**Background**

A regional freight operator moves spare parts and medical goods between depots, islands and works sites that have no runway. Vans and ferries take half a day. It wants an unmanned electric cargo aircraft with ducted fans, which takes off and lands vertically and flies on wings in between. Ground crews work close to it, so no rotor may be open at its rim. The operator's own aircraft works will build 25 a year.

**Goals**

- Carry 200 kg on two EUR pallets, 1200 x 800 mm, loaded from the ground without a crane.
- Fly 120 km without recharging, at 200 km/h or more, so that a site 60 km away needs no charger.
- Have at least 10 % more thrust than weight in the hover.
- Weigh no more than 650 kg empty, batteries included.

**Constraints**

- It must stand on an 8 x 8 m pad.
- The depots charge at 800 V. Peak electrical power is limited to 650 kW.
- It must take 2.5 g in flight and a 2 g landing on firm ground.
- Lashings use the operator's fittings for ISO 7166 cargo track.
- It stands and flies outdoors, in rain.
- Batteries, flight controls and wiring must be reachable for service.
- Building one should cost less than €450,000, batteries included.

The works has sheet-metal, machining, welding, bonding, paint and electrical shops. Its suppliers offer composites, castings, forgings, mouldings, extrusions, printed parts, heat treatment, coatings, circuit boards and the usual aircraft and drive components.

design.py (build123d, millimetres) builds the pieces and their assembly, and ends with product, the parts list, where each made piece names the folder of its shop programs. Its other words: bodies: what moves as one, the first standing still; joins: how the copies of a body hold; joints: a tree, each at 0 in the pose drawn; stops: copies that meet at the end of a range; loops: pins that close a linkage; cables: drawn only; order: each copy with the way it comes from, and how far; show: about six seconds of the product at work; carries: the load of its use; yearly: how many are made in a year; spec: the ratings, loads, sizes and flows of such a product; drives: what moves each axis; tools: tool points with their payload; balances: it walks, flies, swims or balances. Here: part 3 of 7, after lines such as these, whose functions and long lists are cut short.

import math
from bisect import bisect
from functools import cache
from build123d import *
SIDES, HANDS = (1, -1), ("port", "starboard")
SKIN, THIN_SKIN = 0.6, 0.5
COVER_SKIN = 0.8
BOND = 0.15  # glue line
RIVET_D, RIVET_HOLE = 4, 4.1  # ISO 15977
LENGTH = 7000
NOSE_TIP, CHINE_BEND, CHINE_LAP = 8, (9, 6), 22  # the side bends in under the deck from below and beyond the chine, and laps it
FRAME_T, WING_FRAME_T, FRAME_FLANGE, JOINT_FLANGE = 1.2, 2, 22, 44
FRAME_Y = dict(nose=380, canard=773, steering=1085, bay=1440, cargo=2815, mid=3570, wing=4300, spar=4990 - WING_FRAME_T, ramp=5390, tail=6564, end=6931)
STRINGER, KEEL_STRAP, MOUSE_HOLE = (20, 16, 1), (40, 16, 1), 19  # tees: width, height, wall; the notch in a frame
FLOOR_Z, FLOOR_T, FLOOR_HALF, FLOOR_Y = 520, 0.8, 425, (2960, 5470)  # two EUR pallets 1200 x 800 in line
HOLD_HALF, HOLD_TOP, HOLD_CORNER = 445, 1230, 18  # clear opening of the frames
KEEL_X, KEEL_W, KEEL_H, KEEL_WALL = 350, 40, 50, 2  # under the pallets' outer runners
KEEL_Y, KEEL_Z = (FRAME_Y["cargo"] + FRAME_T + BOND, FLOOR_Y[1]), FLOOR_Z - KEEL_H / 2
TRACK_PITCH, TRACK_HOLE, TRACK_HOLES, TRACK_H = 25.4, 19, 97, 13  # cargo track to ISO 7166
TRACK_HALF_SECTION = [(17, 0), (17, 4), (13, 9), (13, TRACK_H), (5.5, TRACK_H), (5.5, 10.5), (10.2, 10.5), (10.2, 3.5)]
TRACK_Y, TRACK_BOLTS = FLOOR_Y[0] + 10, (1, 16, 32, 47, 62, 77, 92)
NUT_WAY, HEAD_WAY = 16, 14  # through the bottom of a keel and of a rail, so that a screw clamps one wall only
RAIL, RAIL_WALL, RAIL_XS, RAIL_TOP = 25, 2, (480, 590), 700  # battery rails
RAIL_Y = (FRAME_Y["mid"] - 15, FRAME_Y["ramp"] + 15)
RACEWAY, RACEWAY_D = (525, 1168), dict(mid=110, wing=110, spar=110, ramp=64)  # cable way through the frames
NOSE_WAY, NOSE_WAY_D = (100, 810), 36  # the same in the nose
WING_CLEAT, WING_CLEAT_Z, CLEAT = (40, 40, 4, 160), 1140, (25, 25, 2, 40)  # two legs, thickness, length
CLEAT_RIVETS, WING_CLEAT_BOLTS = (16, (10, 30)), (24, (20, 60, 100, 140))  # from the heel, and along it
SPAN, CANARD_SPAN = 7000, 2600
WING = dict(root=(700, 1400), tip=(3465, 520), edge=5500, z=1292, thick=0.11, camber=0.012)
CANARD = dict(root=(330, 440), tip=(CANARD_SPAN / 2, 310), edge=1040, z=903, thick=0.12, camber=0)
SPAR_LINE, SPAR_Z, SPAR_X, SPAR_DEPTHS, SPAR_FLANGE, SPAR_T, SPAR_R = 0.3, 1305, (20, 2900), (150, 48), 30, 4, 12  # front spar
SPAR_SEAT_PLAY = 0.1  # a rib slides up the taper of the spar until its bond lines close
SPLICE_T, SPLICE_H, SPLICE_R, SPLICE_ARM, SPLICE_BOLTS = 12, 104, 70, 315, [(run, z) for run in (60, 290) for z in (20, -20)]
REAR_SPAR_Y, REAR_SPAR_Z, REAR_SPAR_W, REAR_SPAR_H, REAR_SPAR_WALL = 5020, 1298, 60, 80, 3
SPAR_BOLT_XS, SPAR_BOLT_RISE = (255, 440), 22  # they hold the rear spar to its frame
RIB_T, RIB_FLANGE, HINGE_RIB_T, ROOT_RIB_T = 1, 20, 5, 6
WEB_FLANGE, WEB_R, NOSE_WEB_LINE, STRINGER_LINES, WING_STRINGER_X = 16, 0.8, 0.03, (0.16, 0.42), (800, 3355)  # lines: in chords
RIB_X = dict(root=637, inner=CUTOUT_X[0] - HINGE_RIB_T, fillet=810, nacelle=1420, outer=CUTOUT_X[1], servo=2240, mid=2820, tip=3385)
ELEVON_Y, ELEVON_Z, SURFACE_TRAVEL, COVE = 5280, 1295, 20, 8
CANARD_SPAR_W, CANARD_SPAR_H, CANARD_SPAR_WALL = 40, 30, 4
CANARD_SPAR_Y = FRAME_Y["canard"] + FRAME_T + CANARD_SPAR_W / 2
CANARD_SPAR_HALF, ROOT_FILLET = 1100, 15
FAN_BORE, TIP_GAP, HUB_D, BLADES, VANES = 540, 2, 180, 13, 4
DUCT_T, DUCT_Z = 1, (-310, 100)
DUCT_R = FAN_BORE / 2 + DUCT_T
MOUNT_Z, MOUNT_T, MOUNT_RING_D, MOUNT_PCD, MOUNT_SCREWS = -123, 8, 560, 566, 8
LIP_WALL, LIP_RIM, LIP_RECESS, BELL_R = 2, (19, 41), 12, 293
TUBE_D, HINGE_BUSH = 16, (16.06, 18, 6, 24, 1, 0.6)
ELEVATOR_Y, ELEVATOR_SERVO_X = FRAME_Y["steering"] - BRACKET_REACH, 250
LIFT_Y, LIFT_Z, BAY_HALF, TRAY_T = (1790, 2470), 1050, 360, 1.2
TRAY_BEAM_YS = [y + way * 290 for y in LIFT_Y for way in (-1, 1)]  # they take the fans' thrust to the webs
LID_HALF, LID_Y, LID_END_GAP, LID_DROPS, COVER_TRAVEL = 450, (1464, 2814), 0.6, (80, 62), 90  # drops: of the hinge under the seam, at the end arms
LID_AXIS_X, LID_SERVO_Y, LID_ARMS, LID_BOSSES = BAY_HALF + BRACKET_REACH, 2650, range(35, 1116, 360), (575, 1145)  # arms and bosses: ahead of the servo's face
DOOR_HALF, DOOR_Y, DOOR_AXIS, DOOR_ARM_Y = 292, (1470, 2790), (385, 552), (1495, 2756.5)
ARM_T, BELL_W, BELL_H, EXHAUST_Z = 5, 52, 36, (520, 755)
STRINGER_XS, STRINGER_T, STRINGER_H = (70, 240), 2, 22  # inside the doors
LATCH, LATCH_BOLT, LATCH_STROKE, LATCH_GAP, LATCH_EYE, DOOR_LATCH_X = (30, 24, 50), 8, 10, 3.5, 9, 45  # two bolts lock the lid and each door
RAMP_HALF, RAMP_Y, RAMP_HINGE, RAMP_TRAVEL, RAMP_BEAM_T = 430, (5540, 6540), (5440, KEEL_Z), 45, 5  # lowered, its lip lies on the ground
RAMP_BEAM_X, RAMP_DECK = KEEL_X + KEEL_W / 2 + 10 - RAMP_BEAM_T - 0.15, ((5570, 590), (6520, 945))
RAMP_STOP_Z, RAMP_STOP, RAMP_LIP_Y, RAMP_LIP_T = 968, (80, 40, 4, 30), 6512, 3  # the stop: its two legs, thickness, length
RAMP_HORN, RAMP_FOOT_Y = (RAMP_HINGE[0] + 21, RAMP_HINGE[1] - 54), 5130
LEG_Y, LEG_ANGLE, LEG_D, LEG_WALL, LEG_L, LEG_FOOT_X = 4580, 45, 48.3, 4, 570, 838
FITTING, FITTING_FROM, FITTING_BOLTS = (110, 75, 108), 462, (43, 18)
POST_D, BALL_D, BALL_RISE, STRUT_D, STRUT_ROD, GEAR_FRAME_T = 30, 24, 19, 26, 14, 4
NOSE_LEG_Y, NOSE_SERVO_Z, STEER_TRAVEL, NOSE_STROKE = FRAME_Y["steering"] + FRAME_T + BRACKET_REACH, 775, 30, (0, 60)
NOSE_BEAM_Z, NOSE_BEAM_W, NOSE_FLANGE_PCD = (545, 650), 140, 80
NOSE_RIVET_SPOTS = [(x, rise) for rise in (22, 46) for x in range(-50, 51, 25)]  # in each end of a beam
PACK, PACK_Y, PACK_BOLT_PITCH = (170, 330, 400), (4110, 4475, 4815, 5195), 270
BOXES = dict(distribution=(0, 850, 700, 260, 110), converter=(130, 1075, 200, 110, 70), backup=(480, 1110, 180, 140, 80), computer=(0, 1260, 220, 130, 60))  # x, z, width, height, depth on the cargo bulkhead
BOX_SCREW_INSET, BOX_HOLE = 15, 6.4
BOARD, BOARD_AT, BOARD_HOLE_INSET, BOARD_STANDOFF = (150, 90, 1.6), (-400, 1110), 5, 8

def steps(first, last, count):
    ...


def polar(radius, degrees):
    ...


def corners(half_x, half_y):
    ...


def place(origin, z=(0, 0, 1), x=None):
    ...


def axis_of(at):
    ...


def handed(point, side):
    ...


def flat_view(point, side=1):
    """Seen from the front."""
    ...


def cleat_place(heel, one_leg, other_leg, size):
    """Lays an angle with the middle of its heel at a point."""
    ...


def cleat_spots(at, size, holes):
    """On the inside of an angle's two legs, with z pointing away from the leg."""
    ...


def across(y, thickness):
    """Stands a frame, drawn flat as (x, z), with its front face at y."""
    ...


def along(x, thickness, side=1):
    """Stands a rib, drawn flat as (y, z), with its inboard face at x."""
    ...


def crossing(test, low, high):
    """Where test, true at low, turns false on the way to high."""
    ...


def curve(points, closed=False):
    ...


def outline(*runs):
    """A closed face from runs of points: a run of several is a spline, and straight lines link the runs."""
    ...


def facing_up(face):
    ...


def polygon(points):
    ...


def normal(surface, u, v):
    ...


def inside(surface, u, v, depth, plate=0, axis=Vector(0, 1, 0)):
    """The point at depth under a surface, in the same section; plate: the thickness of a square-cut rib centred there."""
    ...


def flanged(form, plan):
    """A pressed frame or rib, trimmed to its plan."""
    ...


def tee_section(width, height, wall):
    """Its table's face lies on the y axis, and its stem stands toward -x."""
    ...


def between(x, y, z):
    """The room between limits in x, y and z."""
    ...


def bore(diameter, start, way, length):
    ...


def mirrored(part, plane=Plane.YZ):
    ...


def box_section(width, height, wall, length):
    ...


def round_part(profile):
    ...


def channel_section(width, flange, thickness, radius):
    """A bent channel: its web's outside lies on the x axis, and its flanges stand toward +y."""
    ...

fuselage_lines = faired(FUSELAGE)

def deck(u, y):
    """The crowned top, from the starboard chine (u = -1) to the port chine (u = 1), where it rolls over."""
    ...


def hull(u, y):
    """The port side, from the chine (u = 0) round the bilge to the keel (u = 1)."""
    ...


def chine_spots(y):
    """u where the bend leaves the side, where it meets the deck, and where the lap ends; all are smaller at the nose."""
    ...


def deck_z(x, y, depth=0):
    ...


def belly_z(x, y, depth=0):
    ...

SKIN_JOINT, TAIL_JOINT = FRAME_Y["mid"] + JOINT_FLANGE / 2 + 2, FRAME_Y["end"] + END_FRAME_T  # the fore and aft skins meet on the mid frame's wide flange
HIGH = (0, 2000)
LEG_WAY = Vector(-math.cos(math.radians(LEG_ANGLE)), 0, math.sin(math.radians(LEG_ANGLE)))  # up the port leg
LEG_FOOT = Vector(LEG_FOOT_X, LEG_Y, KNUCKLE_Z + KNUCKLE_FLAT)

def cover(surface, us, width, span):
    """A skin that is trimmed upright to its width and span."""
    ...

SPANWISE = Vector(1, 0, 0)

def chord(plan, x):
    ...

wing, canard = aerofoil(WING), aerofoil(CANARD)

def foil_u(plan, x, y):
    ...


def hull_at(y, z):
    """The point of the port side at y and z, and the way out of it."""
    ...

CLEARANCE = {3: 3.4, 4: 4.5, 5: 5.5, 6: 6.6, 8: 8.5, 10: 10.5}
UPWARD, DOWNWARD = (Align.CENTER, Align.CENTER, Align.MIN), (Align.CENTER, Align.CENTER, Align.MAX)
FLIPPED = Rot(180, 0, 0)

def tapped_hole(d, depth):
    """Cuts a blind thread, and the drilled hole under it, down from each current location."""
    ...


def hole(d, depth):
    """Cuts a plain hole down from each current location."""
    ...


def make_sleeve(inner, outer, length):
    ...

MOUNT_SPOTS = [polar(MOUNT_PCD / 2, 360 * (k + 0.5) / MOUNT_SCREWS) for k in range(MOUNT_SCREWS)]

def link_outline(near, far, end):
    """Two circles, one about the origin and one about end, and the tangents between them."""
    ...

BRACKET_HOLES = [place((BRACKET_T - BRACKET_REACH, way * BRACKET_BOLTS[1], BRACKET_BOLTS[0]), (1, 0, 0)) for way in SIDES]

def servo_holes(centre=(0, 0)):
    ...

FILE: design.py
def lid_hinge():
    """The servo's face on the lid's hinge line, which follows the fall of the deck; z points forward."""
    front, rear = (Vector(LID_AXIS_X, y, deck_z(LID_HALF, y) - drop) for y, drop in zip((LID_SERVO_Y - LID_ARMS[-1], LID_SERVO_Y), LID_DROPS))
    return Plane(rear, x_dir=(1, 0, 0), z_dir=front - rear)


LID_HINGE = lid_hinge()
LID_BRACKETS = [Location(LID_HINGE), *[Location(LID_HINGE) * Pos(0, 0, ahead) * FLIPPED for ahead in LID_BOSSES]]
ELEVATOR_SERVOS = [place((side * ELEVATOR_SERVO_X, ELEVATOR_Y, CANARD["z"]), (side, 0, 0), (0, -1, 0)) for side in SIDES]
STEERING_SERVO = place((0, NOSE_LEG_Y, NOSE_SERVO_Z), (0, 0, -1), (0, 1, 0))

# ---------------------------------------------------------------- Latches of the lid and the doors

LID_EYE = (FRAME_T + LATCH[0] / 2 - BAY_HALF - LID_AXIS_X, 0)  # about the hinge; the latches sit on the starboard web
DOOR_EYE_ZS = [round(belly_z(DOOR_LATCH_X, y)) + 30 for y in DOOR_ARM_Y]
LID_LATCHES = [Location(LID_HINGE) * Pos(*LID_EYE, ahead - LATCH_GAP) for ahead in LID_ARMS]
DOOR_LATCHES = [place((side * DOOR_LATCH_X, y + way * LATCH[2], z), (0, way, 0), (1, 0, 0)) for side in SIDES for y, way, z in zip((FRAME_Y["bay"] + FRAME_T, FRAME_Y["cargo"]), SIDES, DOOR_EYE_ZS)]
LATCH_SIDE = [place((-LATCH[0] / 2, 0, -back), (-1, 0, 0)) for back in (8, 32, 20)]  # two screws and the lead
LATCH_END = [Pos(x, 0, -LATCH[2]) * FLIPPED for x in (9, -9, 0)]
LATCH_HOLES = (CLEARANCE[4], CLEARANCE[4], 6)


def latch_holes(latches, spots):
    """The holes in the wall that carries these latches, as (place, diameter)."""
    return [((at * spot).position, diameter) for at in latches for spot, diameter in zip(spots, LATCH_HOLES)]


@cache
def make_latch():
    """It mounts by its side or by its end; the bolt stands out toward +z."""
    with BuildPart() as case:
        Box(*LATCH, align=DOWNWARD)
        hole(LATCH_BOLT + 0.1, 3 * LATCH_STROKE + 0.1)
        with Locations(*LATCH_SIDE[:2], *LATCH_END[:2]):
            tapped_hole(4, 8)
    return case.part


@cache
def make_latch_bolt():
    radius = LATCH_BOLT / 2
    return round_part([(0, -2 * LATCH_STROKE), (radius, -2 * LATCH_STROKE), (radius, LATCH_STROKE - 1.5), (radius - 1.5, LATCH_STROKE), (0, LATCH_STROKE)])


# ---------------------------------------------------------------- Fuselage structure

BAY_Y = (FRAME_Y["bay"] + FRAME_T, FRAME_Y["cargo"])
BAY_BOTTOM, BAY_DROP, BAY_FLANGE = 725, 55, 25
BAY_WAYS = [((310, 808), 44), ((560, 1010), 36)]  # cable holes in the cargo bulkhead, a side
GEAR_FRAME_TOP, GEAR_FRAME_Y = 660, (LEG_Y - FITTING[1] / 2 - GEAR_FRAME_T, LEG_Y + FITTING[1] / 2)
FITTING_SPOTS = [(0, FITTING[2] / 2)] + [(side * FITTING_BOLTS[0], at) for side in SIDES for at in (FITTING_BOLTS[1], FITTING[2] - FITTING_BOLTS[1])]  # across and along the leg
SPAR_FRAME_STEP = (595, 1110)  # the tilt actuators pass over it
RAMP_DRIVE_X = KEEL_X + KEEL_W
CENTRE_RIB_Z = [REAR_SPAR_Z + way * (REAR_SPAR_H / 2 + 12) for way in (-1, 1)]  # where it passes the spar frame


def box_spots(name):
    x, z, width, height, _ = BOXES[name]
    return [(side * x + dx, z + dz) for side in SIDES[: 2 if name == "converter" else 1] for dx, dz in corners(width / 2 - BOX_SCREW_INSET, height / 2 - BOX_SCREW_INSET)]


BOARD_SPOTS = corners(BOARD[0] / 2 - BOARD_HOLE_INSET, BOARD[1] / 2 - BOARD_HOLE_INSET)


def both_sides(*points):
    return [(side * x, z) for x, z in points for side in SIDES]


def round_holes(diameter, points):
    with Locations(*points):
        Circle(diameter / 2, mode=Mode.SUBTRACT)


def rim_runs(y):
    """The skins round a frame, each with its values of u; the corners at the chines and the keel are left out."""
    below, _, last = chine_spots(y)
    top = crossing(lambda u: (deck(u, y) - deck(last, y)).length > 6, 0, last)
    side = steps(1.6 * below, crossing(lambda u: hull(u, y).X > 12, 0, 1), 36)
    return (deck, steps(-top, top, 36), 1), (hull, side, 1), (hull, side[::-1], -1)


def frame_outline(y, thickness):
    """The inside of the skin at y, drawn flat as (x, z), so that the sloping skin clears a square-cut edge this thick."""
    return facing_up(outline(*[[flat_view(inside(surface, u, y + thickness / 2, SKIN + BOND, thickness), side) for u in us] for surface, us, side in rim_runs(y)]))


# Thickness, width of the flange, and its way: 1 forward, -1 aft, always toward the fuller section
FRAME_FORMS = {**dict.fromkeys(("nose", "canard", "steering", "bay", "cargo"), (FRAME_T, FRAME_FLANGE, -1)), "mid": (FRAME_T, JOINT_FLANGE, -1),
               **dict.fromkeys(("wing", "spar"), (WING_FRAME_T, FRAME_FLANGE, 1)), **dict.fromkeys(("ramp", "tail"), (FRAME_T, FRAME_FLANGE, 1))}


def flange_ys(name):
    thickness, flange, way = FRAME_FORMS[name]
    root = FRAME_Y[name] + thickness * (way > 0)
    return root, root - way * flange


@cache
def frame_form(name):
    ys = flange_ys(name)
    return [[(*[flat_view(inside(surface, u, y, SKIN + BOND), side) for y in ys], flat_view(normal(surface, u, sum(ys) / 2), side).normalized()) for u in us]
            for surface, us, side in rim_runs(sum(ys) / 2)], *FRAME_FORMS[name]


# Stringers: the skin, and u and y at each end. Each is bent in one plane, and its table is bonded to the skin
STRINGERS = {"Nose stringer": (deck, (0, 340), (0, 1460)), "Coaming": (deck, (0.57, 1420), (0.44, 2860)), "Crown stringer": (deck, (0.12, 2830), (0.12, 6600)),
             "Shoulder stringer": (deck, (0.33, 2830), (0.36, 6600)), "Upper bow stringer": (hull, (0.12, 1070), (0.12, 3660)), "Lower bow stringer": (hull, (0.28, 1070), (0.27, 3660)),
             "Sill": (hull, (0.72, 1420), (0.77, 3660)), "Upper side stringer": (hull, (0.185, 3520), (0.175, 6600)), "Lower side stringer": (hull, (0.32, 3520), (0.36, 6600)),
             "Belly stringer": (hull, (0.85, 2830), (0.85, 5525)), "Keel strap": (hull, (1, DOOR_Y[1] + 5), (1, RAMP_Y[0] - 5)), "Tail strap": (hull, (1, RAMP_Y[1] + 5), (1, 6900))}
STEM_STRAP_Y = (70, 1185)


def on_centre(name):
    return STRINGERS[name][1][0] in (0, 1)


def stringer_section(name):
    return KEEL_STRAP if name.endswith("strap") else STRINGER


@cache
def stringer_plane(name):
    """x runs aft from its front end, and y out of the skin."""
    surface, first, last = STRINGERS[name]
    a, b = (surface(*end) if not on_centre(name) else Vector(0, end[1], surface(*end).Z) for end in (first, last))
    out = sum((normal(surface, *spot) for spot in zip(*[steps(p, q, 8) for p, q in zip(first, last)])), Vector())
    return Plane(a, x_dir=b - a, z_dir=(b - a).cross(Vector(0, 0, out.Z) if on_centre(name) else out))


@cache
def stringer_point(name, y):
    """The middle of its table at y."""
    (surface, (u, _), (last, _)), plane = STRINGERS[name], stringer_plane(name)
    if not on_centre(name):
        low, high = min(u, last) - 0.15, max(u, last) + 0.15
        u = crossing(lambda t: (surface(t, y) - plane.origin).dot(plane.z_dir) * (surface(low, y) - plane.origin).dot(plane.z_dir) > 0, low, high)
    out, point = normal(surface, u, y), surface(u, y)
    tilt = out.dot(plane.z_dir)
    return point - plane.z_dir * (point - plane.origin).dot(plane.z_dir) - (out - plane.z_dir * tilt) * ((SKIN + BOND + abs(tilt) * stringer_section(name)[0] / 2) / (1 - tilt**2))


def stringer_line(name):
    _, (_, front), (_, rear) = STRINGERS[name]
    return curve([stringer_plane(name).to_local_coords(stringer_point(name, y)) for y in steps(front, rear, max(round((rear - front) / 200), 4))])


@cache
def make_stringer(name):
    line = stringer_line(name)
    with BuildPart() as stringer:
        sweep(Plane(line @ 0, x_dir=(line % 0).rotate(Axis.Z, 90), z_dir=line % 0) * polygon(tee_section(*stringer_section(name))), line)
    return stringer.part


def stringer_places(name):
    plane = stringer_plane(name)
    return [place(handed(plane.origin, side), handed(plane.z_dir, side) * side, handed(plane.x_dir, side)) for side in SIDES[: 1 if on_centre(name) else 2]]


STEM_STRAP_US = steps(-1.05, 1.05, 12)


def stem_strap(u, y):
    """Lies in the vee of the stem, under both sides."""
    x = -u * KEEL_STRAP[0] / 2
    return Vector(x, y, belly_z((x**4 + 5**4) ** 0.25, y, SKIN + BOND))


def make_stem_strap():
    return cover(stem_strap, STEM_STRAP_US, (-KEEL_STRAP[0] / 2, KEEL_STRAP[0] / 2), STEM_STRAP_Y)


def mouse_holes(ys):
    """Cuts the notches by which the stringers, the chine laps and the keel straps pass a frame between these two values of y."""
    notches = [([deck(1, y) for y in ys], CHINE_LAP + 12), ([hull(1, y) for y in ys], KEEL_STRAP[0] / 2 + 6)]
    notches += [([stringer_point(name, y) for y in ys], MOUSE_HOLE) for name, (_, (_, front), (_, rear)) in STRINGERS.items() if front < max(ys) and min(ys) < rear and not name.endswith("strap")]
    for (a, b), radius in notches:
        for side in SIDES[: 2 if a.X > 1 else 1]:
            run = flat_view(b - a, side)
            with Locations(flat_view(a + b, side) / 2 if a.X > 1 else (0, (a.Z + b.Z) / 2)):
                SlotCenterToCenter(run.length + 1, 2 * radius, math.degrees(math.atan2(run.Y, run.X)), mode=Mode.SUBTRACT)


def frame_blank(name):
    """All that a frame's form covers, less the notches."""
    with BuildSketch() as blank:
        Rectangle(SPAN, 2 * HIGH[1])
        mouse_holes(flange_ys(name))
    return blank.sketch


def rivet_holes(places, diameter=RIVET_HOLE):
    """Cuts a frame's holes for the rivets or bolts at these places."""
    round_holes(diameter, [flat_view(at.position) for at in places])


KEEL_CLEAT_WAYS = dict(cargo=1, mid=-1, wing=1, spar=1, ramp=-1)  # aft of the frame, or ahead of it
KEEL_CLEATS = {name: [cleat_place((side * (KEEL_X - KEEL_W / 2), FRAME_Y[name] + FRAME_FORMS[name][0] * (way > 0), KEEL_Z), (-side, 0, 0), (0, way, 0), CLEAT) for side in SIDES] for name, way in KEEL_CLEAT_WAYS.items()}
KEEL_CLEAT_RIVETS = {name: [at for cleat in cleats for at in cleat_spots(cleat, CLEAT, CLEAT_RIVETS) if abs(axis_of(at).Y) > 0.9] for name, cleats in KEEL_CLEATS.items()}
KEEL_RIVETS = [at for cleats in KEEL_CLEATS.values() for cleat in cleats for at in cleat_spots(cleat, CLEAT, CLEAT_RIVETS) if abs(axis_of(at).X) > 0.9]
WING_CLEATS = [cleat_place((side * RIB_X["root"], FRAME_Y["wing"] + WING_FRAME_T, WING_CLEAT_Z + WING_CLEAT[3] / 2), (-side, 0, 0), (0, 1, 0), WING_CLEAT) for side in SIDES]
WING_FRAME_BOLTS, ROOT_RIB_BOLTS = ([at for cleat in WING_CLEATS for at in cleat_spots(cleat, WING_CLEAT, WING_CLEAT_BOLTS) if (abs(axis_of(at).Y) > 0.9) == on_frame] for on_frame in (True, False))
SPAR_BOLTS = [place((side * x, REAR_SPAR_Y - REAR_SPAR_W / 2 + REAR_SPAR_WALL, REAR_SPAR_Z + way * SPAR_BOLT_RISE), (0, 1, 0)) for side in SIDES for x in SPAR_BOLT_XS for way in SIDES]
CANARD_SPAR_RIVETS = [place((x, FRAME_Y["canard"], CANARD["z"]), (0, -1, 0)) for x in steps(-300, 300, 5)]
NOSE_BEAM_RIVETS = {name: [place((x, y, z + rise), (0, way, 0)) for z in NOSE_BEAM_Z for x, rise in NOSE_RIVET_SPOTS]
                    for name, y, way in (("steering", FRAME_Y["steering"], -1), ("bay", FRAME_Y["bay"] + FRAME_T, 1))}
BAY_WEB_RIVETS = {name: [place((side * (BAY_HALF + 13), y + way * FRAME_T, z), (0, way, 0)) for side in SIDES for z in zs]
                  for name, y, way, zs in (("bay", BAY_Y[0], 1, steps(750, 1190, 4)), ("cargo", BAY_Y[1], -1, (750, 880, 1010, 1200, 1310)))}


def hold_opening():
    """Cuts the way for the load, and the seats of the keels."""
    with Locations((0, FLOOR_Z - BOND)):
        RectangleRounded(2 * HOLD_HALF, HOLD_TOP - FLOOR_Z, HOLD_CORNER, align=(Align.CENTER, Align.MIN), mode=Mode.SUBTRACT)
    with Locations(*both_sides((KEEL_X, KEEL_Z))):
        Rectangle(KEEL_W + 2 * BOND, KEEL_H + 2 * BOND, mode=Mode.SUBTRACT)


def ring_frame(name):
    with BuildSketch() as web:
        add(frame_blank(name))
        hold_opening()
        round_holes(RACEWAY_D[name], both_sides(RACEWAY))
        with Locations(*both_sides(*[(x, RAIL_TOP - RAIL / 2) for x in RAIL_XS])):
            Rectangle(RAIL + 2 * BOND, RAIL + 2 * BOND, mode=Mode.SUBTRACT)
        round_holes(130, both_sides((570, 820), (575, 980)))
        for x in steps(-340, 340, 4):
            room = deck_z(x, FRAME_Y[name]) - MOUSE_HOLE - HOLD_TOP
            round_holes(10 * round(0.06 * room), [(x, HOLD_TOP + room / 2)])
        floor = belly_z(200, FRAME_Y[name]) + MOUSE_HOLE
        round_holes(10 * round(0.06 * (FLOOR_Z - floor)), [(x, (FLOOR_Z + floor) / 2) for x in steps(-200, 200, 4)])
        rivet_holes(KEEL_CLEAT_RIVETS[name])
    return web.sketch


def plate(sketch, thickness=FRAME_T):
    with BuildPart() as flat:
        extrude(sketch, thickness)
    return flat.part


def make_nose_frame():
    half, chine, crown, keel, _ = fuselage_lines(FRAME_Y["nose"])
    with BuildSketch() as web:
        add(frame_blank("nose"))
        with Locations((0, (crown + keel) / 2 + 15)):
            Ellipse(0.55 * half, 0.27 * (crown - keel), mode=Mode.SUBTRACT)
    return flanged(frame_form("nose"), web.sketch)


def make_tail_frame():
    half, _, crown, keel, _ = fuselage_lines(FRAME_Y["tail"])
    margin = 60
    with BuildSketch() as web:
        add(frame_blank("tail"))
        with Locations((0, (crown + keel) / 2)):
            Ellipse(0.85 * half - margin, (crown - keel) / 2 - margin, mode=Mode.SUBTRACT)
    return flanged(frame_form("tail"), web.sketch)


def make_end_frame():
    """Its edge is bevelled to the steep skin; the tail cap is bonded to its face."""
    half, _, crown, keel, _ = fuselage_lines(TAIL_JOINT)
    with BuildPart() as frame:
        loft([across(y, 0) * frame_outline(y, 0) for y in (FRAME_Y["end"], TAIL_JOINT)], ruled=True)
        with BuildSketch(Plane.XZ), Locations((0, (crown + keel) / 2)):
            Ellipse(0.85 * half - 10, (crown - keel) / 2 - 20)
        extrude(amount=-LENGTH, mode=Mode.SUBTRACT)
    return frame.part


def make_canard_frame():
    with BuildSketch() as web:
        add(frame_blank("canard"))
        for z, width, height in ((770, 300, 150), (1020, 380, 110)):
            with Locations((0, z)):
                SlotOverall(width, height, mode=Mode.SUBTRACT)
        with Locations(*both_sides((hull_at(FRAME_Y["canard"], CANARD["z"])[0].X, CANARD["z"]))):
            RectangleRounded(70, CANARD_SPAR_H + 6, 5, mode=Mode.SUBTRACT)
        rivet_holes(CANARD_SPAR_RIVETS)
    return flanged(frame_form("canard"), web.sketch)


def bracket_spots(places):
    return [(at * spot).position for at in places for spot in BRACKET_HOLES]


def make_steering_frame():
    with BuildSketch() as web:
        add(frame_blank("steering"))
        round_holes(CLEARANCE[6], [(p.X, p.Z) for p in bracket_spots([*ELEVATOR_SERVOS, STEERING_SERVO])])
        round_holes(NOSE_WAY_D, both_sides(NOSE_WAY))
        round_holes(150, both_sides((240, 720)))
        with Locations((0, 1075)):
            SlotOverall(640, 170, mode=Mode.SUBTRACT)
        rivet_holes(NOSE_BEAM_RIVETS["steering"])
    return flanged(frame_form("steering"), web.sketch)


def make_bay_frame():
    with BuildSketch() as web:
        add(frame_blank("bay"))
        for centre in both_sides(DOOR_AXIS):
            servo_holes(centre)
        for spot, diameter in latch_holes(DOOR_LATCHES[::2], LATCH_END):
            round_holes(diameter, [(spot.X, spot.Z)])
        round_holes(130, both_sides((470, 900), (190, 700)))
        with Locations((0, 1050)):
            RectangleRounded(560, 400, 80, mode=Mode.SUBTRACT)
        rivet_holes(NOSE_BEAM_RIVETS["bay"] + BAY_WEB_RIVETS["bay"])
    return flanged(frame_form("bay"), web.sketch)


def make_cargo_bulkhead():
    with BuildSketch() as web:
        add(frame_blank("cargo"))
        for centre in both_sides(DOOR_AXIS):
            servo_holes(centre)
        for spot, diameter in latch_holes(DOOR_LATCHES[1::2], LATCH_END):
            round_holes(diameter, [(spot.X, spot.Z)])
        for centre, diameter in BAY_WAYS:
            round_holes(diameter, both_sides(centre))
        round_holes(BOX_HOLE, [spot for name in BOXES for spot in box_spots(name)])
        round_holes(4.2, [(BOARD_AT[0] + x, BOARD_AT[1] + z) for x, z in BOARD_SPOTS])
        rivet_holes(KEEL_CLEAT_RIVETS["cargo"] + BAY_WEB_RIVETS["cargo"])
    return flanged(frame_form("cargo"), web.sketch)


def make_mid_frame():
    return flanged(frame_form("mid"), ring_frame("mid"))


def make_wing_frame():
    with BuildSketch() as web:
        add(ring_frame("wing"))
        rivet_holes(WING_FRAME_BOLTS, CLEARANCE[6])
    return flanged(frame_form("wing"), web.sketch)


def make_spar_frame():
    with BuildSketch() as web:
        add(ring_frame("spar"))
        with Locations(*both_sides((SPAR_FRAME_STEP[0] + 200, SPAR_FRAME_STEP[1] + 200))):
            RectangleRounded(400, 400, 20, mode=Mode.SUBTRACT)
        with Locations((0, CENTRE_RIB_Z[0] - 2)):
            Rectangle(HINGE_RIB_T + 4, 300, align=(Align.CENTER, Align.MIN), mode=Mode.SUBTRACT)
        rivet_holes(SPAR_BOLTS, CLEARANCE[6])
    return flanged(frame_form("spar"), web.sketch)


def make_ramp_frame():
    with BuildSketch() as web:
        add(ring_frame("ramp"))
        with Locations((RAMP_DRIVE_X, 456)):
            Rectangle(50, 56, mode=Mode.SUBTRACT)
    return flanged(frame_form("ramp"), web.sketch)


def leg_point(across_leg, along_leg):
    return LEG_FOOT + LEG_WAY * along_leg + Vector(LEG_WAY.Z, 0, -LEG_WAY.X) * across_leg


FITTING_POINTS = [leg_point(a, FITTING_FROM + b) for a, b in FITTING_SPOTS]


def gear_frame(y):
    with BuildSketch() as web:
        add(frame_outline(y, GEAR_FRAME_T))
        Rectangle(LENGTH, 2 * GEAR_FRAME_TOP, mode=Mode.INTERSECT)
        mouse_holes((y, y + GEAR_FRAME_T))
        hold_opening()
        round_holes(CLEARANCE[10], both_sides(*[(p.X, p.Z) for p in FITTING_POINTS]))
        round_holes(70, [(x, 455) for x in steps(-200, 200, 4)])
    return plate(web.sketch, GEAR_FRAME_T)


def make_front_gear_frame():
    return gear_frame(GEAR_FRAME_Y[0])

def make_rear_gear_frame():
    return gear_frame(GEAR_FRAME_Y[1])


TRACK_BOLT_YS = [TRACK_Y + TRACK_PITCH * (k + 0.5) for k in TRACK_BOLTS]
PACK_BOLT_YS = [y + way * PACK_BOLT_PITCH / 2 for y in PACK_Y for way in (-1, 1)]


def lengthwise(x, y, z):
    """Lays a section aft from y, with its own y upward."""
    return place((x, y, z), (0, 1, 0), (-1, 0, 0))


@cache
def make_keel_port():
    with BuildPart() as keel:
        add(box_section(KEEL_W, KEEL_H, KEEL_WALL, KEEL_Y[1] - KEEL_Y[0]))
        for way, d in ((1, CLEARANCE[6]), (-1, NUT_WAY)):
            with Locations(*[place((0, way * KEEL_H / 2, y - KEEL_Y[0]), (0, way, 0)) for y in TRACK_BOLT_YS]):
                hole(d, 2 * KEEL_WALL)
        for y, d in ((RAMP_HINGE[0], 10), (RAMP_FOOT_Y, 12)):
            with Locations(place((0, 0, y - KEEL_Y[0]), (1, 0, 0))):
                Hole(d / 2, KEEL_W)
        with Locations(*[lengthwise(KEEL_X, KEEL_Y[0], KEEL_Z).inverse() * at for at in KEEL_RIVETS if at.position.X > 0]):
            hole(RIVET_HOLE, CLEAT[2] + 2 * KEEL_WALL)
    return keel.part


def make_keel_starboard():
    return mirrored(make_keel_port())


@cache
def make_battery_rail():
    with BuildPart() as rail:
        add(box_section(RAIL, RAIL, RAIL_WALL, RAIL_Y[1] - RAIL_Y[0]))
        for way, d in ((1, CLEARANCE[8]), (-1, HEAD_WAY)):
            with Locations(*[place((0, way * RAIL / 2, y - RAIL_Y[0]), (0, way, 0)) for y in PACK_BOLT_YS]):
                hole(d, 2 * RAIL_WALL)
    return rail.part


def make_floor():
    with BuildSketch() as sheet:
        with Locations((0, sum(FLOOR_Y) / 2)):
            RectangleRounded(2 * FLOOR_HALF, FLOOR_Y[1] - FLOOR_Y[0], 10)
        with Locations(*both_sides((RAMP_BEAM_X + RAMP_BEAM_T / 2, FLOOR_Y[1]))):
            RectangleRounded(RAMP_BEAM_T + 8, 130, 4, mode=Mode.SUBTRACT)
        round_holes(CLEARANCE[6], both_sides(*[(KEEL_X, y) for y in TRACK_BOLT_YS]))
    return plate(sheet.sketch, FLOOR_T)


@cache
def make_cargo_track():
    with BuildPart() as track:
        extrude(Plane.XZ * polygon(TRACK_HALF_SECTION + [(-x, z) for x, z in TRACK_HALF_SECTION[::-1]]), TRACK_PITCH * TRACK_HOLES, dir=(0, 1, 0))
        with Locations(*[(0, TRACK_PITCH * (k + 0.5), TRACK_H) for k in range(TRACK_HOLES)]):
            hole(TRACK_HOLE, 4)
        with Locations(*[(0, y - TRACK_Y, TRACK_H) for y in TRACK_BOLT_YS]):
            hole(CLEARANCE[6], TRACK_H)
    return track.part


def angle_section(width, height, thickness, length):
    return plate(polygon([(0, 0), (width, 0), (width, thickness), (thickness, thickness), (thickness, height), (0, height)]), length)


def drilled_angle(size, holes, diameter):
    with BuildPart() as angle:
        add(angle_section(*size))
        with Locations(*cleat_spots(Location(), size, holes)):
            hole(diameter, size[2])
    return angle.part


@cache
def make_cleat():
    return drilled_angle(CLEAT, CLEAT_RIVETS, RIVET_HOLE)


@cache
def make_wing_cleat():
    return drilled_angle(WING_CLEAT, WING_CLEAT_BOLTS, CLEARANCE[6])


@cache
def make_ramp_stop():
    return angle_section(*RAMP_STOP)


# ---------------------------------------------------------------- Lift bay, its lid and doors

TRAY_HALF = BAY_HALF - FRAME_T
TRAY_Y = (BAY_Y[0] + 7, BAY_Y[1] - 7)
TRAY_ZS = (LIFT_Z + MOUNT_Z, LIFT_Z + DUCT_Z[1] - TRAY_T)
BAY_WEB_TOP = [(y, deck_z(BAY_HALF + BAY_FLANGE, y) - BAY_DROP + 15) for y in (BAY_Y[0], BAY_Y[0] + 5, *steps(*BAY_Y, 4)[1:-1], BAY_Y[1] - 5, BAY_Y[1])]
BAY_WEB_TOP = [(BAY_Y[0], BAY_WEB_TOP[1][1]), *BAY_WEB_TOP[1:-1], (BAY_Y[1], BAY_WEB_TOP[-2][1])]
BAY_WEB_HOLES = [((p.Y, p.Z), CLEARANCE[6]) for p in bracket_spots(LID_BRACKETS)] + [((y, z), 140) for y in steps(1600, 2660, 5) for z in (812, 1035)]
BAY_WEB_HOLES += [((p.Y, p.Z), diameter) for p, diameter in latch_holes(LID_LATCHES, LATCH_SIDE)]
TRAY_RIVET_YS, TRAY_RIVET_DROP = steps(1530, 2730, 4), 15
TRAY_RIVETS = [place((side * BAY_HALF, y, z + TRAY_T - TRAY_RIVET_DROP), (side, 0, 0)) for z in TRAY_ZS for side in SIDES for y in TRAY_RIVET_YS]
BAY_WEB_HOLES += [((at.position.Y, at.position.Z), RIVET_HOLE) for at in TRAY_RIVETS if at.position.X > 0]
TRAY_BEAM_Z, TRAY_BEAM_HALF, TRAY_BEAM_SEAT = TRAY_ZS[0] + TRAY_T + BOND + RAIL / 2, BAY_HALF + 10, RAIL + 2 * BOND


@cache
def make_bay_web_port():
    """Drawn as (y, z), with its flanges standing outboard."""
    with BuildPart() as web:
        extrude(Plane((sum(BAY_Y) / 2, BAY_BOTTOM, 0), x_dir=(1, 0, 0), z_dir=(0, -1, 0)) * channel_section(BAY_Y[1] - BAY_Y[0], BAY_FLANGE, FRAME_T, FRAME_T), 800, dir=(0, 1, 0))
        extrude(polygon([(BAY_Y[1], BAY_BOTTOM), (BAY_Y[0], BAY_BOTTOM), *BAY_WEB_TOP]), BAY_FLANGE, mode=Mode.INTERSECT)
        for centre, diameter in BAY_WEB_HOLES:
            with Locations(centre):
                Hole(diameter / 2, 2 * FRAME_T)
        with Locations(*[(y, TRAY_BEAM_Z) for y in TRAY_BEAM_YS]):
            Box(TRAY_BEAM_SEAT, TRAY_BEAM_SEAT, 4 * FRAME_T, mode=Mode.SUBTRACT)
        with Locations(*[along(BAY_HALF - FRAME_T, 0).inverse() * at for rivets in BAY_WEB_RIVETS.values() for at in rivets if at.position.X > 0]):
            hole(RIVET_HOLE, 2 * FRAME_T)
    return web.part


def make_bay_web_starboard():
    return mirrored(make_bay_web_port(), Plane.XY)


@cache
def make_fan_tray():
    """Its top face lies on z = 0, and its flanges hang down."""
    with BuildPart() as tray:
        extrude(Plane((0, TRAY_Y[0], 0), x_dir=(1, 0, 0), z_dir=(0, 1, 0)) * channel_section(2 * TRAY_HALF, BAY_FLANGE, TRAY_T, TRAY_T), TRAY_Y[1] - TRAY_Y[0], dir=(0, 1, 0))
        with Locations(*[(0, y) for y in LIFT_Y]):
            Hole(DUCT_R + 0.2, 2 * TRAY_T)
            with Locations(*MOUNT_SPOTS):
                Hole(CLEARANCE[6] / 2, 2 * TRAY_T)
        with Locations(*[place((side * TRAY_HALF, y, -TRAY_RIVET_DROP), (side, 0, 0)) for side in SIDES for y in TRAY_RIVET_YS]):
            hole(RIVET_HOLE, 2 * TRAY_T)
    return tray.part


@cache
def make_tray_beam():
    return box_section(RAIL, RAIL, RAIL_WALL, 2 * TRAY_BEAM_HALF)


def bell_section(wall):
    middle, half, height = FAN_BORE / 2 + BELL_W / 2, BELL_W / 2 - wall, BELL_H - wall
    return [(middle - half * t, 0, height * (0.9 * math.sqrt(1 - t * t) + 0.1 * (1 - t * t))) for t in (math.cos(a) for a in steps(0, math.pi, 16))]


@cache
def make_bell_mouth():
    with BuildPart() as bell:
        revolve(outline(bell_section(0), bell_section(LIP_WALL)[::-1]), Axis.Z)
    return bell.part


@cache
def make_exhaust_tube():
    return make_sleeve(2 * (DUCT_R + BOND), 2 * (DUCT_R + BOND + THIN_SKIN), EXHAUST_Z[1] - EXHAUST_Z[0])


def gooseneck(radii, first, last, foot, depth, eye):
    """A hinge arm about its tube: out at the angle first, round the hinge to the angle last, then along the cover's inside, the points foot, to an eye for the latch."""
    inner, outer = radii
    away = Vector(0, -math.copysign(1, foot[0][1]))
    sweep = steps(first, last, 2)
    with BuildSketch() as arm:
        add(facing_up(outline([Vector(p) + away * (depth - (depth - 12) * k / (len(foot) - 1)) for k, p in enumerate(foot)], [Vector(foot[-1]) - away * 80], [Vector(foot[0]) - away * 80])))
        Circle(inner + 1, mode=Mode.SUBTRACT)
        neck = Vector(foot[-1]) + away * 8 + Vector(15, 0)
        with Locations(neck):
            add(link_outline(13, 11, tuple(Vector(eye) - neck)[:2]))
        add(link_outline(TUBE_D, (outer - inner) / 2, polar((inner + outer) / 2, first)))
        add(facing_up(Face(Wire([Edge.make_three_point_arc(*[polar(outer, a) for a in sweep]), Edge.make_line(polar(outer, last), polar(inner, last)),
                                 Edge.make_three_point_arc(*[polar(inner, a) for a in sweep[::-1]]), Edge.make_line(polar(inner, first), polar(outer, first))]))))
        add(facing_up(outline(foot, [Vector(foot[-1]) - away * 200], [Vector(foot[0]) - away * 200])), mode=Mode.SUBTRACT)
        Circle(TUBE_D / 2 + 0.05, mode=Mode.SUBTRACT)
        round_holes(LATCH_EYE, [eye])
    return arm.sketch.faces().sort_by(SortBy.AREA)[-1]


def make_lid_arm(arm):
    """Its neck is as wide as it must be to pass round the edge of the opening."""
    def under_lid(x):
        def rise(ahead):
            def below(h):
                point = LID_HINGE.from_local_coords((x, h, ahead))
                return point.Z < deck_z(point.X, point.Y, COVER_SKIN + BOND)
            low, high = 0, 300
            for _ in range(18):
                low, high = ((low + high) / 2, high) if below((low + high) / 2) else (low, (low + high) / 2)
            return low
        return x, min(rise(LID_ARMS[arm]), rise(LID_ARMS[arm] + ARM_T))

    foot = [under_lid(x) for x in steps(LID_HALF - 12 - LID_AXIS_X, -830, 10)]
    inner = math.ceil(math.hypot(*foot[0])) + 1
    last = math.degrees(math.acos((foot[0][0] - 1.5) / inner))
    return plate(gooseneck((inner, inner + 18), last + COVER_TRAVEL + 16, last, foot, 30, LID_EYE), ARM_T)


def door_arm(arm):
    y, eye = DOOR_ARM_Y[arm], (DOOR_LATCH_X - DOOR_AXIS[0], DOOR_EYE_ZS[arm] - DOOR_AXIS[1])
    foot = [(x - DOOR_AXIS[0], max(belly_z(x, at, COVER_SKIN + BOND) for at in (y, y + ARM_T)) - DOOR_AXIS[1]) for x in steps(DOOR_HALF - 14, 30, 8)]
    edge = 180 + math.degrees(math.atan2(-foot[0][1], -foot[0][0]))
    return plate(gooseneck((153, 171), edge - COVER_TRAVEL - 10, edge, foot, 26, eye), ARM_T)


@cache
def make_front_door_arm():
    return door_arm(0)


@cache
def make_rear_door_arm():
    return door_arm(1)


def door_stringer(x):
    """Drawn as (y, z), from one arm to the other."""
    sole = [(y, max(belly_z(at, y, COVER_SKIN + BOND) for at in (x, x + STRINGER_T))) for y in steps(DOOR_ARM_Y[0] + ARM_T + BOND, DOOR_ARM_Y[1] - BOND, 12)]
    return plate(facing_up(outline(sole, [(y, z + STRINGER_H) for y, z in sole[::-1]])), STRINGER_T)


@cache
def make_inner_stringer():
    return door_stringer(STRINGER_XS[0])


@cache
def make_outer_stringer():
    return door_stringer(STRINGER_XS[1])


# ---------------------------------------------------------------- Cargo ramp

RAMP_SLOPE = math.degrees(math.atan2(RAMP_DECK[1][1] - RAMP_DECK[0][1], RAMP_DECK[1][0] - RAMP_DECK[0][0]))
RAMP_REACH = math.dist((RAMP_FOOT_Y, KEEL_Z), RAMP_HORN)


@cache
def make_ramp_beam():
    """Drawn as (y, z) about the hinge; its throat clears the hull as the ramp goes down."""
    def local(point):
        return point[0] - RAMP_HINGE[0], point[1] - RAMP_HINGE[1]

    end_y, end_z = RAMP_DECK[1]
    tail = [(end_y + 2, end_z), (end_y - 18, RAMP_STOP_Z), (end_y - 38, RAMP_STOP_Z), (end_y - 38, end_z - 38 * math.tan(math.radians(RAMP_SLOPE)))]  # it bears on the stop
    sole = [local((y, belly_z(RAMP_BEAM_X + RAMP_BEAM_T, y, COVER_SKIN + BOND))) for y in steps(RAMP_Y[0] + 30, end_y + 12, 16)]
    with BuildSketch() as beam:
        add(facing_up(outline(sole, *[[local(p)] for p in tail], [local(RAMP_DECK[0])], [polar(20, 125)], [polar(20, -70)], [polar(150, 21)], [polar(150, -10)])))
        add(link_outline(20, 14, local(RAMP_HORN)))
        Circle(5.05, mode=Mode.SUBTRACT)
        round_holes(CLEARANCE[8], [local(RAMP_HORN)])
        for y, diameter in ((5680, 100), (5820, 100), (5955, 80), (6080, 60)):
            deck_height = RAMP_DECK[0][1] + (y - RAMP_DECK[0][0]) * math.tan(math.radians(RAMP_SLOPE))
            round_holes(diameter, [local((y, (deck_height + belly_z(RAMP_BEAM_X, y)) / 2))])
    return plate(beam.sketch, RAMP_BEAM_T)


def make_ramp_deck():
    with BuildSketch() as sheet:
        RectangleRounded(2 * (RAMP_HALF - 30), math.dist(*RAMP_DECK) - 45, 10, align=(Align.CENTER, Align.MIN))
    return plate(sheet.sketch, FLOOR_T)


def make_ramp_lip():
    """Between the beams' ends, it takes the load to the ground."""
    half, top = RAMP_BEAM_X - BOND, RAMP_DECK[1][1] - 5
    sole = [(x, belly_z(abs(x), RAMP_LIP_Y + RAMP_LIP_T, COVER_SKIN + BOND)) for x in steps(-half, half, 15)]
    return plate(facing_up(outline(sole, [(half, top)], [(-half, top)])), RAMP_LIP_T)


@cache
def make_ramp_actuator_case():
    """z runs from the rear eye along the screw; the eye stands off to one side, against the keel."""
    with BuildPart() as case:
        add([bore(24, (-19.85, 0, 0), SPANWISE, 19.7), between((-19.85, -0.15), (-12, 12), (0, 30)), bore(36, (0, 0, 24), (0, 0, 1), RAMP_REACH - 100)])
        add([bore(12.1, (-30, 0, 0), SPANWISE, 40), bore(16.1, (0, 0, 130), (0, 0, 1), RAMP_REACH)], mode=Mode.SUBTRACT)
    return case.part


@cache
def make_ramp_actuator_rod():
    with BuildPart() as rod:
        add([bore(24, (-9.85, 0, 0), SPANWISE, 19.5), bore(16, (0, 0, -8), (0, 0, -1), 145)])
        add(bore(10.1, (-20, 0, 0), SPANWISE, 40), mode=Mode.SUBTRACT)
    return rod.part


# ---------------------------------------------------------------- Wing and canard structure

SWEEP = math.degrees(math.atan((1 - SPAR_LINE) * (chord(WING, 0) - chord(WING, 1))))
SPAR_WAY = Vector(*polar(1, SWEEP))
SPAR_APEX = Vector(0, WING["edge"] - (1 - SPAR_LINE) * chord(WING, 0), SPAR_Z)
SPAR_ENDS = [x / SPAR_WAY.X for x in SPAR_X]  # along the spar from the apex
REAR_SPAR_HALF, SPAR_LEAD_XS, REAR_SPAR_FRONT = RIB_X["servo"] + 15, (500, 2140), REAR_SPAR_Y - REAR_SPAR_W / 2
CLOSING_WEB_Y, COVE_WEB_Y, CANARD_COVE_Y = REAR_SPAR_Y + REAR_SPAR_W / 2 + BOND + SKIN, ELEVON_Y - 32, ELEVATOR_Y - 18
# Flanged ribs: the shares of the chord at which they are lightened, and y of the rivets that hold a plate rib to the web
FLANGED_RIBS = dict(fillet=((0.1, 0.235, 0.52), ()), nacelle=((0.1, 0.235, 0.5), ()), servo=((0.235,), (4920, 4965)), mid=((0.235, 0.55), (5135, 5215)), tip=((0.15, 0.29, 0.44), (5075, 5155)))
HEELED_RIBS = ("fillet", "nacelle", "servo")  # their heels are riveted to the rear spar
HEEL_RIVETS = [place((side * (RIB_X[name] - 12), REAR_SPAR_FRONT - RIB_T, REAR_SPAR_Z + way * 14), (0, -1, 0)) for side in SIDES for name in HEELED_RIBS for way in SIDES]
PLATE_RIVETS = [place((side * (RIB_X[name] - RIB_T), y, REAR_SPAR_Z), (-side, 0, 0)) for side in SIDES for name, (_, ys) in FLANGED_RIBS.items() for y in ys]
RIB_CLEATS = {name: [cleat_place((side * RIB_X[name], REAR_SPAR_FRONT, REAR_SPAR_Z), (-side, 0, 0), (0, -1, 0), CLEAT) for side in SIDES] for name in ("root", "outer")}
RIB_CLEAT_RIVETS = {name: [at for cleat in cleats for at in cleat_spots(cleat, CLEAT, CLEAT_RIVETS) if abs(axis_of(at).X) > 0.9] for name, cleats in RIB_CLEATS.items()}
SPAR_CLEAT_RIVETS = [at for side in range(2) for cleats in RIB_CLEATS.values() for at in cleat_spots(cleats[side], CLEAT, CLEAT_RIVETS) if abs(axis_of(at).Y) > 0.9]
REAR_SPAR_AT, CANARD_SPAR_AT = (place(at, (1, 0, 0), (0, 1, 0)) for at in ((-REAR_SPAR_HALF, REAR_SPAR_Y, REAR_SPAR_Z), (-CANARD_SPAR_HALF, CANARD_SPAR_Y, CANARD["z"])))


def spar_depth(run):
    return SPAR_DEPTHS[0] + (SPAR_DEPTHS[1] - SPAR_DEPTHS[0]) * (run - SPAR_ENDS[0]) / (SPAR_ENDS[1] - SPAR_ENDS[0])


SPAR_HOLES = [(run, 5 * ((spar_depth(run) - 2 * SPAR_R - 6 * SPAR_T) // 5)) for run in range(1000, 2201, 100)]  # run and diameter: they lighten the outer web


@cache
def make_front_spar():
    """A tapered channel: x runs out from the apex, its web faces -y."""
    with BuildPart() as spar:
        loft([Plane((run, 0, 0), x_dir=(0, 0, -1), z_dir=(1, 0, 0)) * channel_section(spar_depth(run), SPAR_FLANGE, SPAR_T, SPAR_R) for run in SPAR_ENDS], ruled=True)
        with Locations(*[place((run, 0, z), (0, 1, 0)) for run, z in SPLICE_BOLTS]):
            Hole(CLEARANCE[10] / 2, 2 * SPAR_T)
        for run, diameter in SPAR_HOLES:
            with Locations(place((run, 0, 0), (0, 1, 0))):
                Hole(diameter / 2, 2 * SPAR_T)
    return spar.part


SPAR_PLACES = [Pos(SPAR_APEX) * Rot(0, 90 - 90 * side, 0) * Rot(0, 0, SWEEP) for side in SIDES]


SPLICE_APEX = SPAR_APEX + Vector(0, (SPAR_T + SPLICE_T) / SPAR_WAY.X, 0)
SPLICE_BEND_Y, SPLICE_MEAN_R = SPLICE_APEX.Y + SPLICE_R / SPAR_WAY.X, SPLICE_R + SPLICE_T / 2


def make_spar_splice():
    """A bent plate inside the two channels, about the apex of its rear face."""
    def face_line(forward, radius):
        centre = Vector(0, SPLICE_R / SPAR_WAY.X)
        bend = [centre + polar(radius, a - 90) for a in (-SWEEP, 0, SWEEP)]
        end = SPAR_WAY * SPLICE_ARM + Vector(SPAR_WAY.Y, -SPAR_WAY.X) * forward
        return [Edge.make_line((-end.X, end.Y), bend[0]), Edge.make_three_point_arc(*bend), Edge.make_line(bend[2], end)], end

    (back, a), (front, b) = face_line(0, SPLICE_R), face_line(SPLICE_T, SPLICE_R + SPLICE_T)
    with BuildPart() as splice:
        extrude(Face(Wire([*back, *front, Edge.make_line(a, b), Edge.make_line((-a.X, a.Y), (-b.X, b.Y))])), SPLICE_H / 2, both=True)
        with Locations(*[Pos(-SPLICE_APEX) * spar * place((run, 0, z), (0, 1, 0)) for spar in SPAR_PLACES for run, z in SPLICE_BOLTS]):
            Hole(CLEARANCE[10] / 2, 2 * SPLICE_T)
    return splice.part


def make_centre_rib():
    """Holds the splice upright where the front spar turns its corner."""
    (bottom, top), front, rear, half = CENTRE_RIB_Z, SPAR_APEX.Y - 40, REAR_SPAR_Y + REAR_SPAR_W / 2 + 12, SPLICE_H / 2 + 20
    knee, step = SPAR_APEX.Y + 60, FRAME_Y["spar"] - 20
    with BuildSketch() as rib:
        add(facing_up(polygon([(front, SPAR_Z - half), (knee, SPAR_Z - half), (step, bottom), (rear, bottom), (rear, top), (step, top), (knee, SPAR_Z + half), (front, SPAR_Z + half)])))
        with Locations((REAR_SPAR_Y, REAR_SPAR_Z)):
            Rectangle(REAR_SPAR_W + 2 * BOND, REAR_SPAR_H + 2 * BOND, mode=Mode.SUBTRACT)
        with Locations((SPLICE_BEND_Y - SPLICE_MEAN_R, SPAR_Z)):
            Rectangle(SPLICE_T + 1.8, SPLICE_H + 2 * BOND, mode=Mode.SUBTRACT)
        round_holes(55, [(y, REAR_SPAR_Z + 2) for y in steps(4620, 4900, 2)])
    return plate(rib.sketch, HINGE_RIB_T)


def make_rear_spar():
    with BuildPart() as spar:
        add(box_section(REAR_SPAR_W, REAR_SPAR_H, REAR_SPAR_WALL, 2 * REAR_SPAR_HALF))
        with Locations(*[place((REAR_SPAR_W / 2, 0, REAR_SPAR_HALF + side * x), (1, 0, 0)) for x in SPAR_LEAD_XS for side in SIDES]):
            hole(25, 2 * REAR_SPAR_WALL)
        with Locations(REAR_SPAR_AT.inverse()):
            with Locations(*HEEL_RIVETS, *SPAR_CLEAT_RIVETS):
                hole(RIVET_HOLE, 3 * REAR_SPAR_WALL)
            with Locations(*SPAR_BOLTS):
                hole(CLEARANCE[6], REAR_SPAR_WALL)
                add(bore(HEAD_WAY, (0, 0, 1), (0, 0, 1), REAR_SPAR_W), mode=Mode.SUBTRACT)
    return spar.part


def make_canard_spar():
    with BuildPart() as spar:
        add(box_section(CANARD_SPAR_W, CANARD_SPAR_H, CANARD_SPAR_WALL, 2 * CANARD_SPAR_HALF))
        with Locations(*[CANARD_SPAR_AT.inverse() * at for at in CANARD_SPAR_RIVETS]):
            hole(RIVET_HOLE, 3 * CANARD_SPAR_WALL)
    return spar.part


def chord_line(plan, share, x):
    return x, plan["edge"] - (1 - share) * chord(plan, x)


def behind_nose_web(plan, share, x):
    return chord_line(plan, share, x + HINGE_RIB_T)[1] + WEB_FLANGE + 4


def under_skin(plan, surface, x, y, up):
    """The height of the glue line under the top (up = 1) or the bottom skin."""
    u = -up * foil_u(plan, x, y)
    return surface(u, x).Z - up * (SKIN + BOND) / abs(normal(surface, u, x).Z)


def rib_outline(plan, surface, x, thickness, front=None, rear=None):
    """The inside of the skin at x, drawn flat as (y, z), from the nose or from front to rear."""
    middle = x + thickness / 2
    first, last = foil_u(plan, middle, front) if front else 0.12, foil_u(plan, middle, rear or plan["edge"] - 25)
    top, bottom = ([inside(surface, way * u, middle, SKIN + BOND, thickness, SPANWISE) for u in steps(first, last, 20)] for way in (-1, 1))
    return facing_up(outline(*[[(p.Y, p.Z) for p in run] for run in (top, bottom[::-1])]))


def front_spar_seat(x, thickness):
    slope = SPAR_WAY.Y / SPAR_WAY.X
    with BuildSketch() as seat:
        with Locations((SPAR_APEX.Y + slope * x - BOND, SPAR_Z)):
            Rectangle(SPAR_FLANGE / SPAR_WAY.X + slope * thickness + 2 * BOND, spar_depth(x / SPAR_WAY.X) + SPAR_SEAT_PLAY, align=(Align.MIN, Align.CENTER))
        fillet(seat.vertices().group_by(Axis.X)[0], SPAR_R + SPAR_T)
    add(seat.sketch, mode=Mode.SUBTRACT)


def spar_seats(x, thickness):
    """Cuts the seats of the spars that pass a rib."""
    if x < REAR_SPAR_HALF:
        with Locations((REAR_SPAR_Y, REAR_SPAR_Z)):
            Rectangle(REAR_SPAR_W + 2 * BOND, REAR_SPAR_H + 2 * BOND, mode=Mode.SUBTRACT)
    if x < SPAR_X[1]:
        front_spar_seat(x, thickness)


def lightening(x, *shares):
    """Cuts round holes at these shares of the chord."""
    for share in shares:
        top, bottom = (wing(way * math.sqrt(share), x) for way in (-1, 1))
        round_holes(5 * round(0.12 * (top.Z - bottom.Z)), [(top.Y, (top.Z + bottom.Z) / 2)])


def side_holes(diameter, places):
    """Cuts a rib's holes for the rivets or bolts at these places."""
    round_holes(diameter, [(at.position.Y, at.position.Z) for at in places if at.position.X > 0])


def plate_rivet_holes(name):
    round_holes(RIVET_HOLE, [(y, REAR_SPAR_Z) for y in FLANGED_RIBS[name][1]])


def stringer_notches(xs):
    """Cuts the notches by which the wing's stringers pass a rib between these two values of x."""
    for share in STRINGER_LINES:
        for up in SIDES:
            a, b = (inside(wing, -up * math.sqrt(share), x, SKIN + BOND, axis=SPANWISE) for x in xs)
            with Locations(((a.Y + b.Y) / 2, a.Z)):
                RectangleRounded(STRINGER[0] + abs(a.Y - b.Y) + 8, 2 * STRINGER[1] + 5, 8, mode=Mode.SUBTRACT)


def rib_form(plan, surface, x, front, rear, side, heel=False):
    """The back of its web lies at x, and its flanges stand inboard. It runs on past open ends; a heel is a flange at its rear."""
    def station(y, up):
        slope = (under_skin(plan, surface, x, y + 1, up) - under_skin(plan, surface, x, y - 1, up)) / 2
        return *[Vector(y, under_skin(plan, surface, at, y, up)) for at in (x, x - RIB_FLANGE)], Vector(-slope, 1).normalized() * up

    ys = [front - 12 + (rear - front + (4 if heel else 24)) * t**1.3 for t in steps(0, 1, 16)]
    top, bottom = ([station(y, up) for y in ys] for up in SIDES)
    heels = [[(Vector(rear, z), Vector(rear, z), Vector(1, 0)) for z in (top[-1][0].Y - 8, bottom[-1][0].Y + 8)]] * heel
    return [top, *heels, bottom[::-1]], RIB_T, RIB_FLANGE, -side


def wing_rib_span(name):
    return behind_nose_web(WING, NOSE_WEB_LINE, RIB_X[name]), REAR_SPAR_FRONT if name in HEELED_RIBS else COVE_WEB_Y - WEB_FLANGE


def wing_rib_form(name, side):
    return rib_form(WING, wing, RIB_X[name], *wing_rib_span(name), side, name in HEELED_RIBS)


def rib_place(name, side):
    return along(RIB_X[name] - RIB_T, RIB_T, side)


def make_flanged_rib(name, side):
    x, (front, rear), heel = RIB_X[name], wing_rib_span(name), name in HEELED_RIBS
    with BuildSketch() as plan:
        with Locations((front, 0)):
            Rectangle(rear - front + 5 * heel, HIGH[1], align=Align.MIN)
        if x < SPAR_X[1]:
            front_spar_seat(x - RIB_T, RIB_T)
        if x < WING_STRINGER_X[1]:
            stringer_notches((x, x - RIB_FLANGE))
        if heel:
            round_holes(32, [(rear, under_skin(WING, wing, x, rear, up)) for up in SIDES])
        lightening(x, *FLANGED_RIBS[name][0])
        if FLANGED_RIBS[name][1]:
            plate_rivet_holes(name)
    with BuildPart() as rib:
        add(flanged(wing_rib_form(name, side), plan.sketch), clean=False)
        for at in heel_rivets(name, side):
            add(at * bore(RIVET_HOLE, (0, 0, -3), (0, 0, 1), 4), clean=False, mode=Mode.SUBTRACT)
    return rib.part


def heel_rivets(name, side):
    """About the rib."""
    return [rib_place(name, side).inverse() * at for at in HEEL_RIVETS if 0 < RIB_X[name] - side * at.position.X < RIB_FLANGE]
